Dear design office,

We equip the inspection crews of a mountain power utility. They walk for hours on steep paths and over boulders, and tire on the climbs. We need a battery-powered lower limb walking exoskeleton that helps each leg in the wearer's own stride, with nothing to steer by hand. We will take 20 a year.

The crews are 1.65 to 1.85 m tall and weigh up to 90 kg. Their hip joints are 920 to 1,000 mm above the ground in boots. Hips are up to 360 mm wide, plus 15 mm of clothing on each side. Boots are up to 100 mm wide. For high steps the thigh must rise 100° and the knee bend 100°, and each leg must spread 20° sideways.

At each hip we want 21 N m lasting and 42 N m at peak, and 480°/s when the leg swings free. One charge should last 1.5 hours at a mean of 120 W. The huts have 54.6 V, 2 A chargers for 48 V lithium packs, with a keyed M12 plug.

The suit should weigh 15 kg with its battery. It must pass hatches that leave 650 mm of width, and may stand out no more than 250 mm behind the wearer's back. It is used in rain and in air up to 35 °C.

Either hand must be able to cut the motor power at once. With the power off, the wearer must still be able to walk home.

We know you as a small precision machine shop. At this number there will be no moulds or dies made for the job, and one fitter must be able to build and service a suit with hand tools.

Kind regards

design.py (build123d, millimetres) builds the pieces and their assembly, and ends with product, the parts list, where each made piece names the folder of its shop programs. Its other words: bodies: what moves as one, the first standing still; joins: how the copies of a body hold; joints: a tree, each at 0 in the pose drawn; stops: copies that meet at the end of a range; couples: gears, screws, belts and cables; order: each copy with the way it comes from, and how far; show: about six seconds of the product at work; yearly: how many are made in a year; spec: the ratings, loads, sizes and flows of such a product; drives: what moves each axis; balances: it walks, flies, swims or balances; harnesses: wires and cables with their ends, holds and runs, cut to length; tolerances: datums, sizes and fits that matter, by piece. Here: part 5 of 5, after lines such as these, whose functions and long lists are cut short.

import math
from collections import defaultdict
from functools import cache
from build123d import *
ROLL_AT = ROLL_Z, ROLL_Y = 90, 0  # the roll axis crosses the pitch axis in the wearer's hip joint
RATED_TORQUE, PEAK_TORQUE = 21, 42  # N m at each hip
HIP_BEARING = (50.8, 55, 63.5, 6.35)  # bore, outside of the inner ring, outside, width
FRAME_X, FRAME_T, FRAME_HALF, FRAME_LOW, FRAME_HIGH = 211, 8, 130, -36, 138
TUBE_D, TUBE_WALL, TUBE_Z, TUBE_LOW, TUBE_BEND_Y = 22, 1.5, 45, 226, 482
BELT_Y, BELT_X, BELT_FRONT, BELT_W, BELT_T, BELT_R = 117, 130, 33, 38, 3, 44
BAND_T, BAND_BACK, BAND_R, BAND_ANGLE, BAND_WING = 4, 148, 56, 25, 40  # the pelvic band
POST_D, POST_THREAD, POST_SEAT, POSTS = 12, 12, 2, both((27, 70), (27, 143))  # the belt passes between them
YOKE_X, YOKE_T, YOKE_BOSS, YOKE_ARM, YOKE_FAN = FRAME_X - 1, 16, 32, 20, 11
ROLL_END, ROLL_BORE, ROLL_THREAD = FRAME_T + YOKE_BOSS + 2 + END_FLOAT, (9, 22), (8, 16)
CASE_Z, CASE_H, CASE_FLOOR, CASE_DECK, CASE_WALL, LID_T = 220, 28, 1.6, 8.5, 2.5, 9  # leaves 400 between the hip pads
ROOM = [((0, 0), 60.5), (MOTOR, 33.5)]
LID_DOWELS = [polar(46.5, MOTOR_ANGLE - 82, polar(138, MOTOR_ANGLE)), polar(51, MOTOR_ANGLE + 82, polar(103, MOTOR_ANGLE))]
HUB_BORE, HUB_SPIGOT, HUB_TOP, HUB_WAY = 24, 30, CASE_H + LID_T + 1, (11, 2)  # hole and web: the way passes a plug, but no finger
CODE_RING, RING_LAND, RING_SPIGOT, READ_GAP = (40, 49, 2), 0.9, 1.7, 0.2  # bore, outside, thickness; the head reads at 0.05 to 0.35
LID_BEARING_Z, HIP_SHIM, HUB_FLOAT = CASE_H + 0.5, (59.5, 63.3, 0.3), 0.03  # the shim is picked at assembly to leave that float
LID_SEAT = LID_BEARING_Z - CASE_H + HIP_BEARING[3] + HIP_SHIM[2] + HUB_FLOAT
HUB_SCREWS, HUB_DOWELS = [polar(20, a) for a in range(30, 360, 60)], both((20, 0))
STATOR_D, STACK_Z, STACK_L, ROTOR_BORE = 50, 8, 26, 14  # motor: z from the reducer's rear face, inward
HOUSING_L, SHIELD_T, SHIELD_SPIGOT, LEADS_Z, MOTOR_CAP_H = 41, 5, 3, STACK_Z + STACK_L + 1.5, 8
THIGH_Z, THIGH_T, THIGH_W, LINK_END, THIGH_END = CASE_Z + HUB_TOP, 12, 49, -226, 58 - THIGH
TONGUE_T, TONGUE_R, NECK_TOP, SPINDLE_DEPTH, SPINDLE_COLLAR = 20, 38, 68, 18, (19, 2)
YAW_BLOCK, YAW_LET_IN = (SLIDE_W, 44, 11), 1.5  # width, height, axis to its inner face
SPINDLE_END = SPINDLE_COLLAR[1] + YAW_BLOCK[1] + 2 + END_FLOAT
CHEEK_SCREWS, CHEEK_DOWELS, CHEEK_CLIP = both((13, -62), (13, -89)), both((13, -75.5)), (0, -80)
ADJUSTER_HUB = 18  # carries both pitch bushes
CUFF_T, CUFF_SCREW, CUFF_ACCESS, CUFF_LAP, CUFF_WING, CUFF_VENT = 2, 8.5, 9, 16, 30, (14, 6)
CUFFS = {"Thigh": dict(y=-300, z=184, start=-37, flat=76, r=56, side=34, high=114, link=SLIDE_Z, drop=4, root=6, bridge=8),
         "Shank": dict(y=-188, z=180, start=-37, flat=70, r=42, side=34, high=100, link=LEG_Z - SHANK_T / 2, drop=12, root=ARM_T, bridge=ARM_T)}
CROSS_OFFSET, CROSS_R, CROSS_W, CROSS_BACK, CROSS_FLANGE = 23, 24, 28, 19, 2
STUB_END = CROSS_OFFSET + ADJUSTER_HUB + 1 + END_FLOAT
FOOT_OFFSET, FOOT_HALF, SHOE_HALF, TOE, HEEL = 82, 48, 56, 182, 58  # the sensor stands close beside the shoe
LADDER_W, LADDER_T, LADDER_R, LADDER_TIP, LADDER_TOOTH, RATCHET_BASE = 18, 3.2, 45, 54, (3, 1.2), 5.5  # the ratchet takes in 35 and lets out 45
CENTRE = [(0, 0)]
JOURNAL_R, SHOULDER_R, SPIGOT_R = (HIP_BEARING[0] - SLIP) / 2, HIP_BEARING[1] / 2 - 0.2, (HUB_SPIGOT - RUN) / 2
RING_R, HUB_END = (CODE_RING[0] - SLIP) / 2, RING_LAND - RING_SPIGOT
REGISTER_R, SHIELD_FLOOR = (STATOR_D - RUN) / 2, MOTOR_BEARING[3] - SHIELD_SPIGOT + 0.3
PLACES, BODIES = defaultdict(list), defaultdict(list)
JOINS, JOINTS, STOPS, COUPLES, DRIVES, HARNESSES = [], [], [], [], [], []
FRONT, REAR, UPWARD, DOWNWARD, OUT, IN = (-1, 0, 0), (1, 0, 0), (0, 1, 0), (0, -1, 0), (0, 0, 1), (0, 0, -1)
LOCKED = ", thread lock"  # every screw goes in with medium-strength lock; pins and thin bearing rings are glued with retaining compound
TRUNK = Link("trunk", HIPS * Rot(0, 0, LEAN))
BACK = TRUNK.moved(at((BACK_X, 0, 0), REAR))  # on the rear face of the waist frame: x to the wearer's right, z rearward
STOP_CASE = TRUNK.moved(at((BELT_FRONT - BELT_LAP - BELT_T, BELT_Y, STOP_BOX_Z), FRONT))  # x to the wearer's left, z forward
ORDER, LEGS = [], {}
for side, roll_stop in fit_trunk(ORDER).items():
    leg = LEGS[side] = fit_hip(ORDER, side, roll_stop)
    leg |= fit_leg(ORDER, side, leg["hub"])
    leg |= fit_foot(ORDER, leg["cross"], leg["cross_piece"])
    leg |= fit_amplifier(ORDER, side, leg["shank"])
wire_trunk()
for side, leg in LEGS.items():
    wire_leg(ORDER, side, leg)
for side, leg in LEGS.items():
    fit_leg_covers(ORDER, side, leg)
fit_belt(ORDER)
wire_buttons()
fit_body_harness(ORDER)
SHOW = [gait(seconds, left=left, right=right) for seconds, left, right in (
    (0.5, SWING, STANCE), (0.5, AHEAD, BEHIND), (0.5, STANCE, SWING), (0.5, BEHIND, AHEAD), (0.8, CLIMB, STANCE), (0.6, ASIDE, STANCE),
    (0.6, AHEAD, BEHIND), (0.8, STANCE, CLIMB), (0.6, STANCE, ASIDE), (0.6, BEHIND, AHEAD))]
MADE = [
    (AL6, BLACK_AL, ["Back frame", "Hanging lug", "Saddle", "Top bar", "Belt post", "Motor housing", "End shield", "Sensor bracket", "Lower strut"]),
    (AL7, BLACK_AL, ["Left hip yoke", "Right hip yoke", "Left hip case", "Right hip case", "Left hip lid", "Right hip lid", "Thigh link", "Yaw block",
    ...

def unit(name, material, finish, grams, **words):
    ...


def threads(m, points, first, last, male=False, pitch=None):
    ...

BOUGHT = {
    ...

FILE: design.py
    "Tube plug": unit(f"ribbed end cap for round tube {TUBE_D} x {TUBE_WALL}", "HDPE", "black plastic", 1.5),
    "Cuff buckle": unit("adjustable side-release buckle for 50 mm webbing", "acetal (POM)", "black plastic", 14),
    "Belt buckle": unit("cam buckle for 38 mm webbing", "acetal (POM)", "black plastic", 16),
    "Ladder lock": unit("ladder lock for 25 mm webbing", "acetal (POM)", "black plastic", 4),
    "Ratchet buckle": unit("binding ratchet buckle", "PA6", "black plastic", 14, threads=threads(4, CENTRE, 0, RATCHET_BASE)),
    "Instep ladder": unit(f"toothed ladder strap {LADDER_W} wide for a binding ratchet", "TPU", "black plastic", 11),
    "Strap slider": unit("three-bar slider for 25 mm webbing", "stainless steel", "steel", 12),
    "Wide washer M8": unit("wide washer ISO 7093 8.4 x 24", "stainless steel", "steel", 6),
    "Wide washer M6": unit("wide washer ISO 7094 6.6 x 22", "stainless steel", "steel", 5),
    "Wide washer M4": unit("wide washer ISO 7093 4.3 x 12", "stainless steel", "steel", 0.8),
    "Clinch nut": {"bought": "CLINCH M4"},
    "Standoff": {"bought": "STANDOFF M3x8"},
    "Insert M3": {"bought": "INSERT M3x4"},
    "Insert M4": {"bought": "INSERT M4x6"},
}
STANDARDS = {"Cap screw": "ISO4762", "Button screw": "ISO7380", "Dowel": "ISO2338", "Washer": "ISO7089", "Set screw": "ISO4026"}
BOUGHT |= {name: {"bought": name.removesuffix(LOCKED).replace(kind, standard)} for kind, standard in STANDARDS.items() for name in PLACES if name.startswith(kind)}


def dowelled(points, z, hand=1):
    """A pair of dowel holes, reamed in one set-up."""
    return {"general": "ISO 2768-mK", "features": [{"at": [hand * x, y, z], "size": "H7", "position": 0.025} for x, y in points]}


def spaced_faces(datum, face):
    """Two faces whose distance counts toward a pivot's end float."""
    return {"general": "ISO 2768-mK", "datums": [datum], "features": [{"at": face, "place": 0.08}]}


def stacked(holes, datum, *faces):
    """A dowelled piece of the hip, with the faces that set the hub's float and the encoder's gap."""
    return holes | {"datums": [datum], "features": holes["features"] + [{"at": face, "place": 0.06} for face in faces]}


SEAT_LIP, HUB_SHOULDER = HIP_BEARING[2] / 2 - 1, (JOURNAL_R + SHOULDER_R) / 2
TOLERANCES = {f"{name} hip {piece}": stacked(dowelled(LID_DOWELS, z, hand), *faces) for name, hand in (("Left", 1), ("Right", -1))
              for piece, z, faces in (("case", CASE_H - 4, ([0, -SEAT_LIP, CASE_DECK - HIP_BEARING[3]], [0, -45, 0], [0, -ROOM[0][1] - 1, CASE_H])),
                                      ("lid", 4, ([0, -ROOM[0][1] - 1, 0], [0, -SEAT_LIP, LID_SEAT])))}
TOLERANCES |= {"Hip pulley": stacked(dowelled(HUB_DOWELS, HUB_TOP - 4), [HUB_SHOULDER, 0, CASE_DECK], [RING_R + 2, 0, RING_LAND], [HUB_SHOULDER, 0, LID_BEARING_Z]),
               "Motor housing": {"features": [{"at": [STATOR_D / 2, 0, STACK_Z + STACK_L], "size": "H7"}]},
               "End shield": {"features": [{"at": [REGISTER_R, 0, -SHIELD_SPIGOT / 2], "size": "h8"}]},
               "Thigh link": dowelled(HUB_DOWELS, 4),
               "Knee cheek": dowelled(CHEEK_DOWELS, 4), "Shank link": dowelled(CHEEK_DOWELS, 0),
               "Waist frame": spaced_faces([ROLL_Z, 10, 0], [ROLL_Z, 10, FRAME_T]), "Roll pin": spaced_faces([10, 0, 0], [6, 0, ROLL_END]),
               **{f"{hand} hip yoke": spaced_faces([0, 12, 0], [0, 12, YOKE_BOSS]) for hand in ("Left", "Right")},
               "Yaw spindle": spaced_faces([8, 0, SPINDLE_COLLAR[1]], [5, 0, SPINDLE_END]),
               "Yaw block": spaced_faces([9, -YAW_BLOCK[1] / 2, 0], [9, YAW_BLOCK[1] / 2, 0]),
               "Ankle cross": spaced_faces([12, 0, CROSS_OFFSET - 1], [5, 0, STUB_END]), "Shank adjuster": spaced_faces([11, 0, 0], [11, 0, ADJUSTER_HUB])}

# The hip's peak torque, the pushes on cuff and pelvic band that it makes, and the wearer's weight
CUFF, CUFFED = CUFFS["Thigh"], LEGS["left"]["thigh"]
LOADS = [{"joint": "left hip pitch", "newton_metres": PEAK_TORQUE},
         {"on": "Thigh cuff arm-1", "newtons": 1000 * PEAK_TORQUE / -CUFF["y"], "way": CUFFED.way(REAR),
          "at": CUFFED.point(CUFF["start"] + CUFF["flat"] + CUFF["r"] + CUFF_T, CUFF["y"], CUFF["z"] - CUFF["r"] - THIGH_Z)},
         {"on": "Pelvic band-1", "newtons": 640, "way": TRUNK.way(REAR), "at": TRUNK.point(BELT_X - BAND_T, BELT_Y, POSTS[0][0])},  # both hips at their peak
         {"on": "Foot plate-1", "newtons": 930, "way": LEGS["left"]["flat"].way(IN), "at": LEGS["left"]["flat"].point(0, FOOT_OFFSET)}]  # the wearer, through his sole to the floor

product = {
    "name": "Lower limb walking exoskeleton",
    "yearly": 20,
    "pieces": {name: {"folder": name.lower().replace(" ", "_"), "material": material, "finish": finish} for material, finish, names in MADE for name in names} | BOUGHT,
    "bodies": BODIES,
    "joins": JOINS,
    "joints": JOINTS,
    "stops": STOPS,
    "couples": COUPLES,
    "drives": DRIVES,
    "balances": True,  # it walks, but its wearer keeps the balance
    "harnesses": HARNESSES,
    "tolerances": TOLERANCES,
    "order": ORDER,
    "show": SHOW,
    "spec": {"grams": 15000, "volts": 48, "watts": 120, "run_hours": 1.5, "loads": LOADS},
}
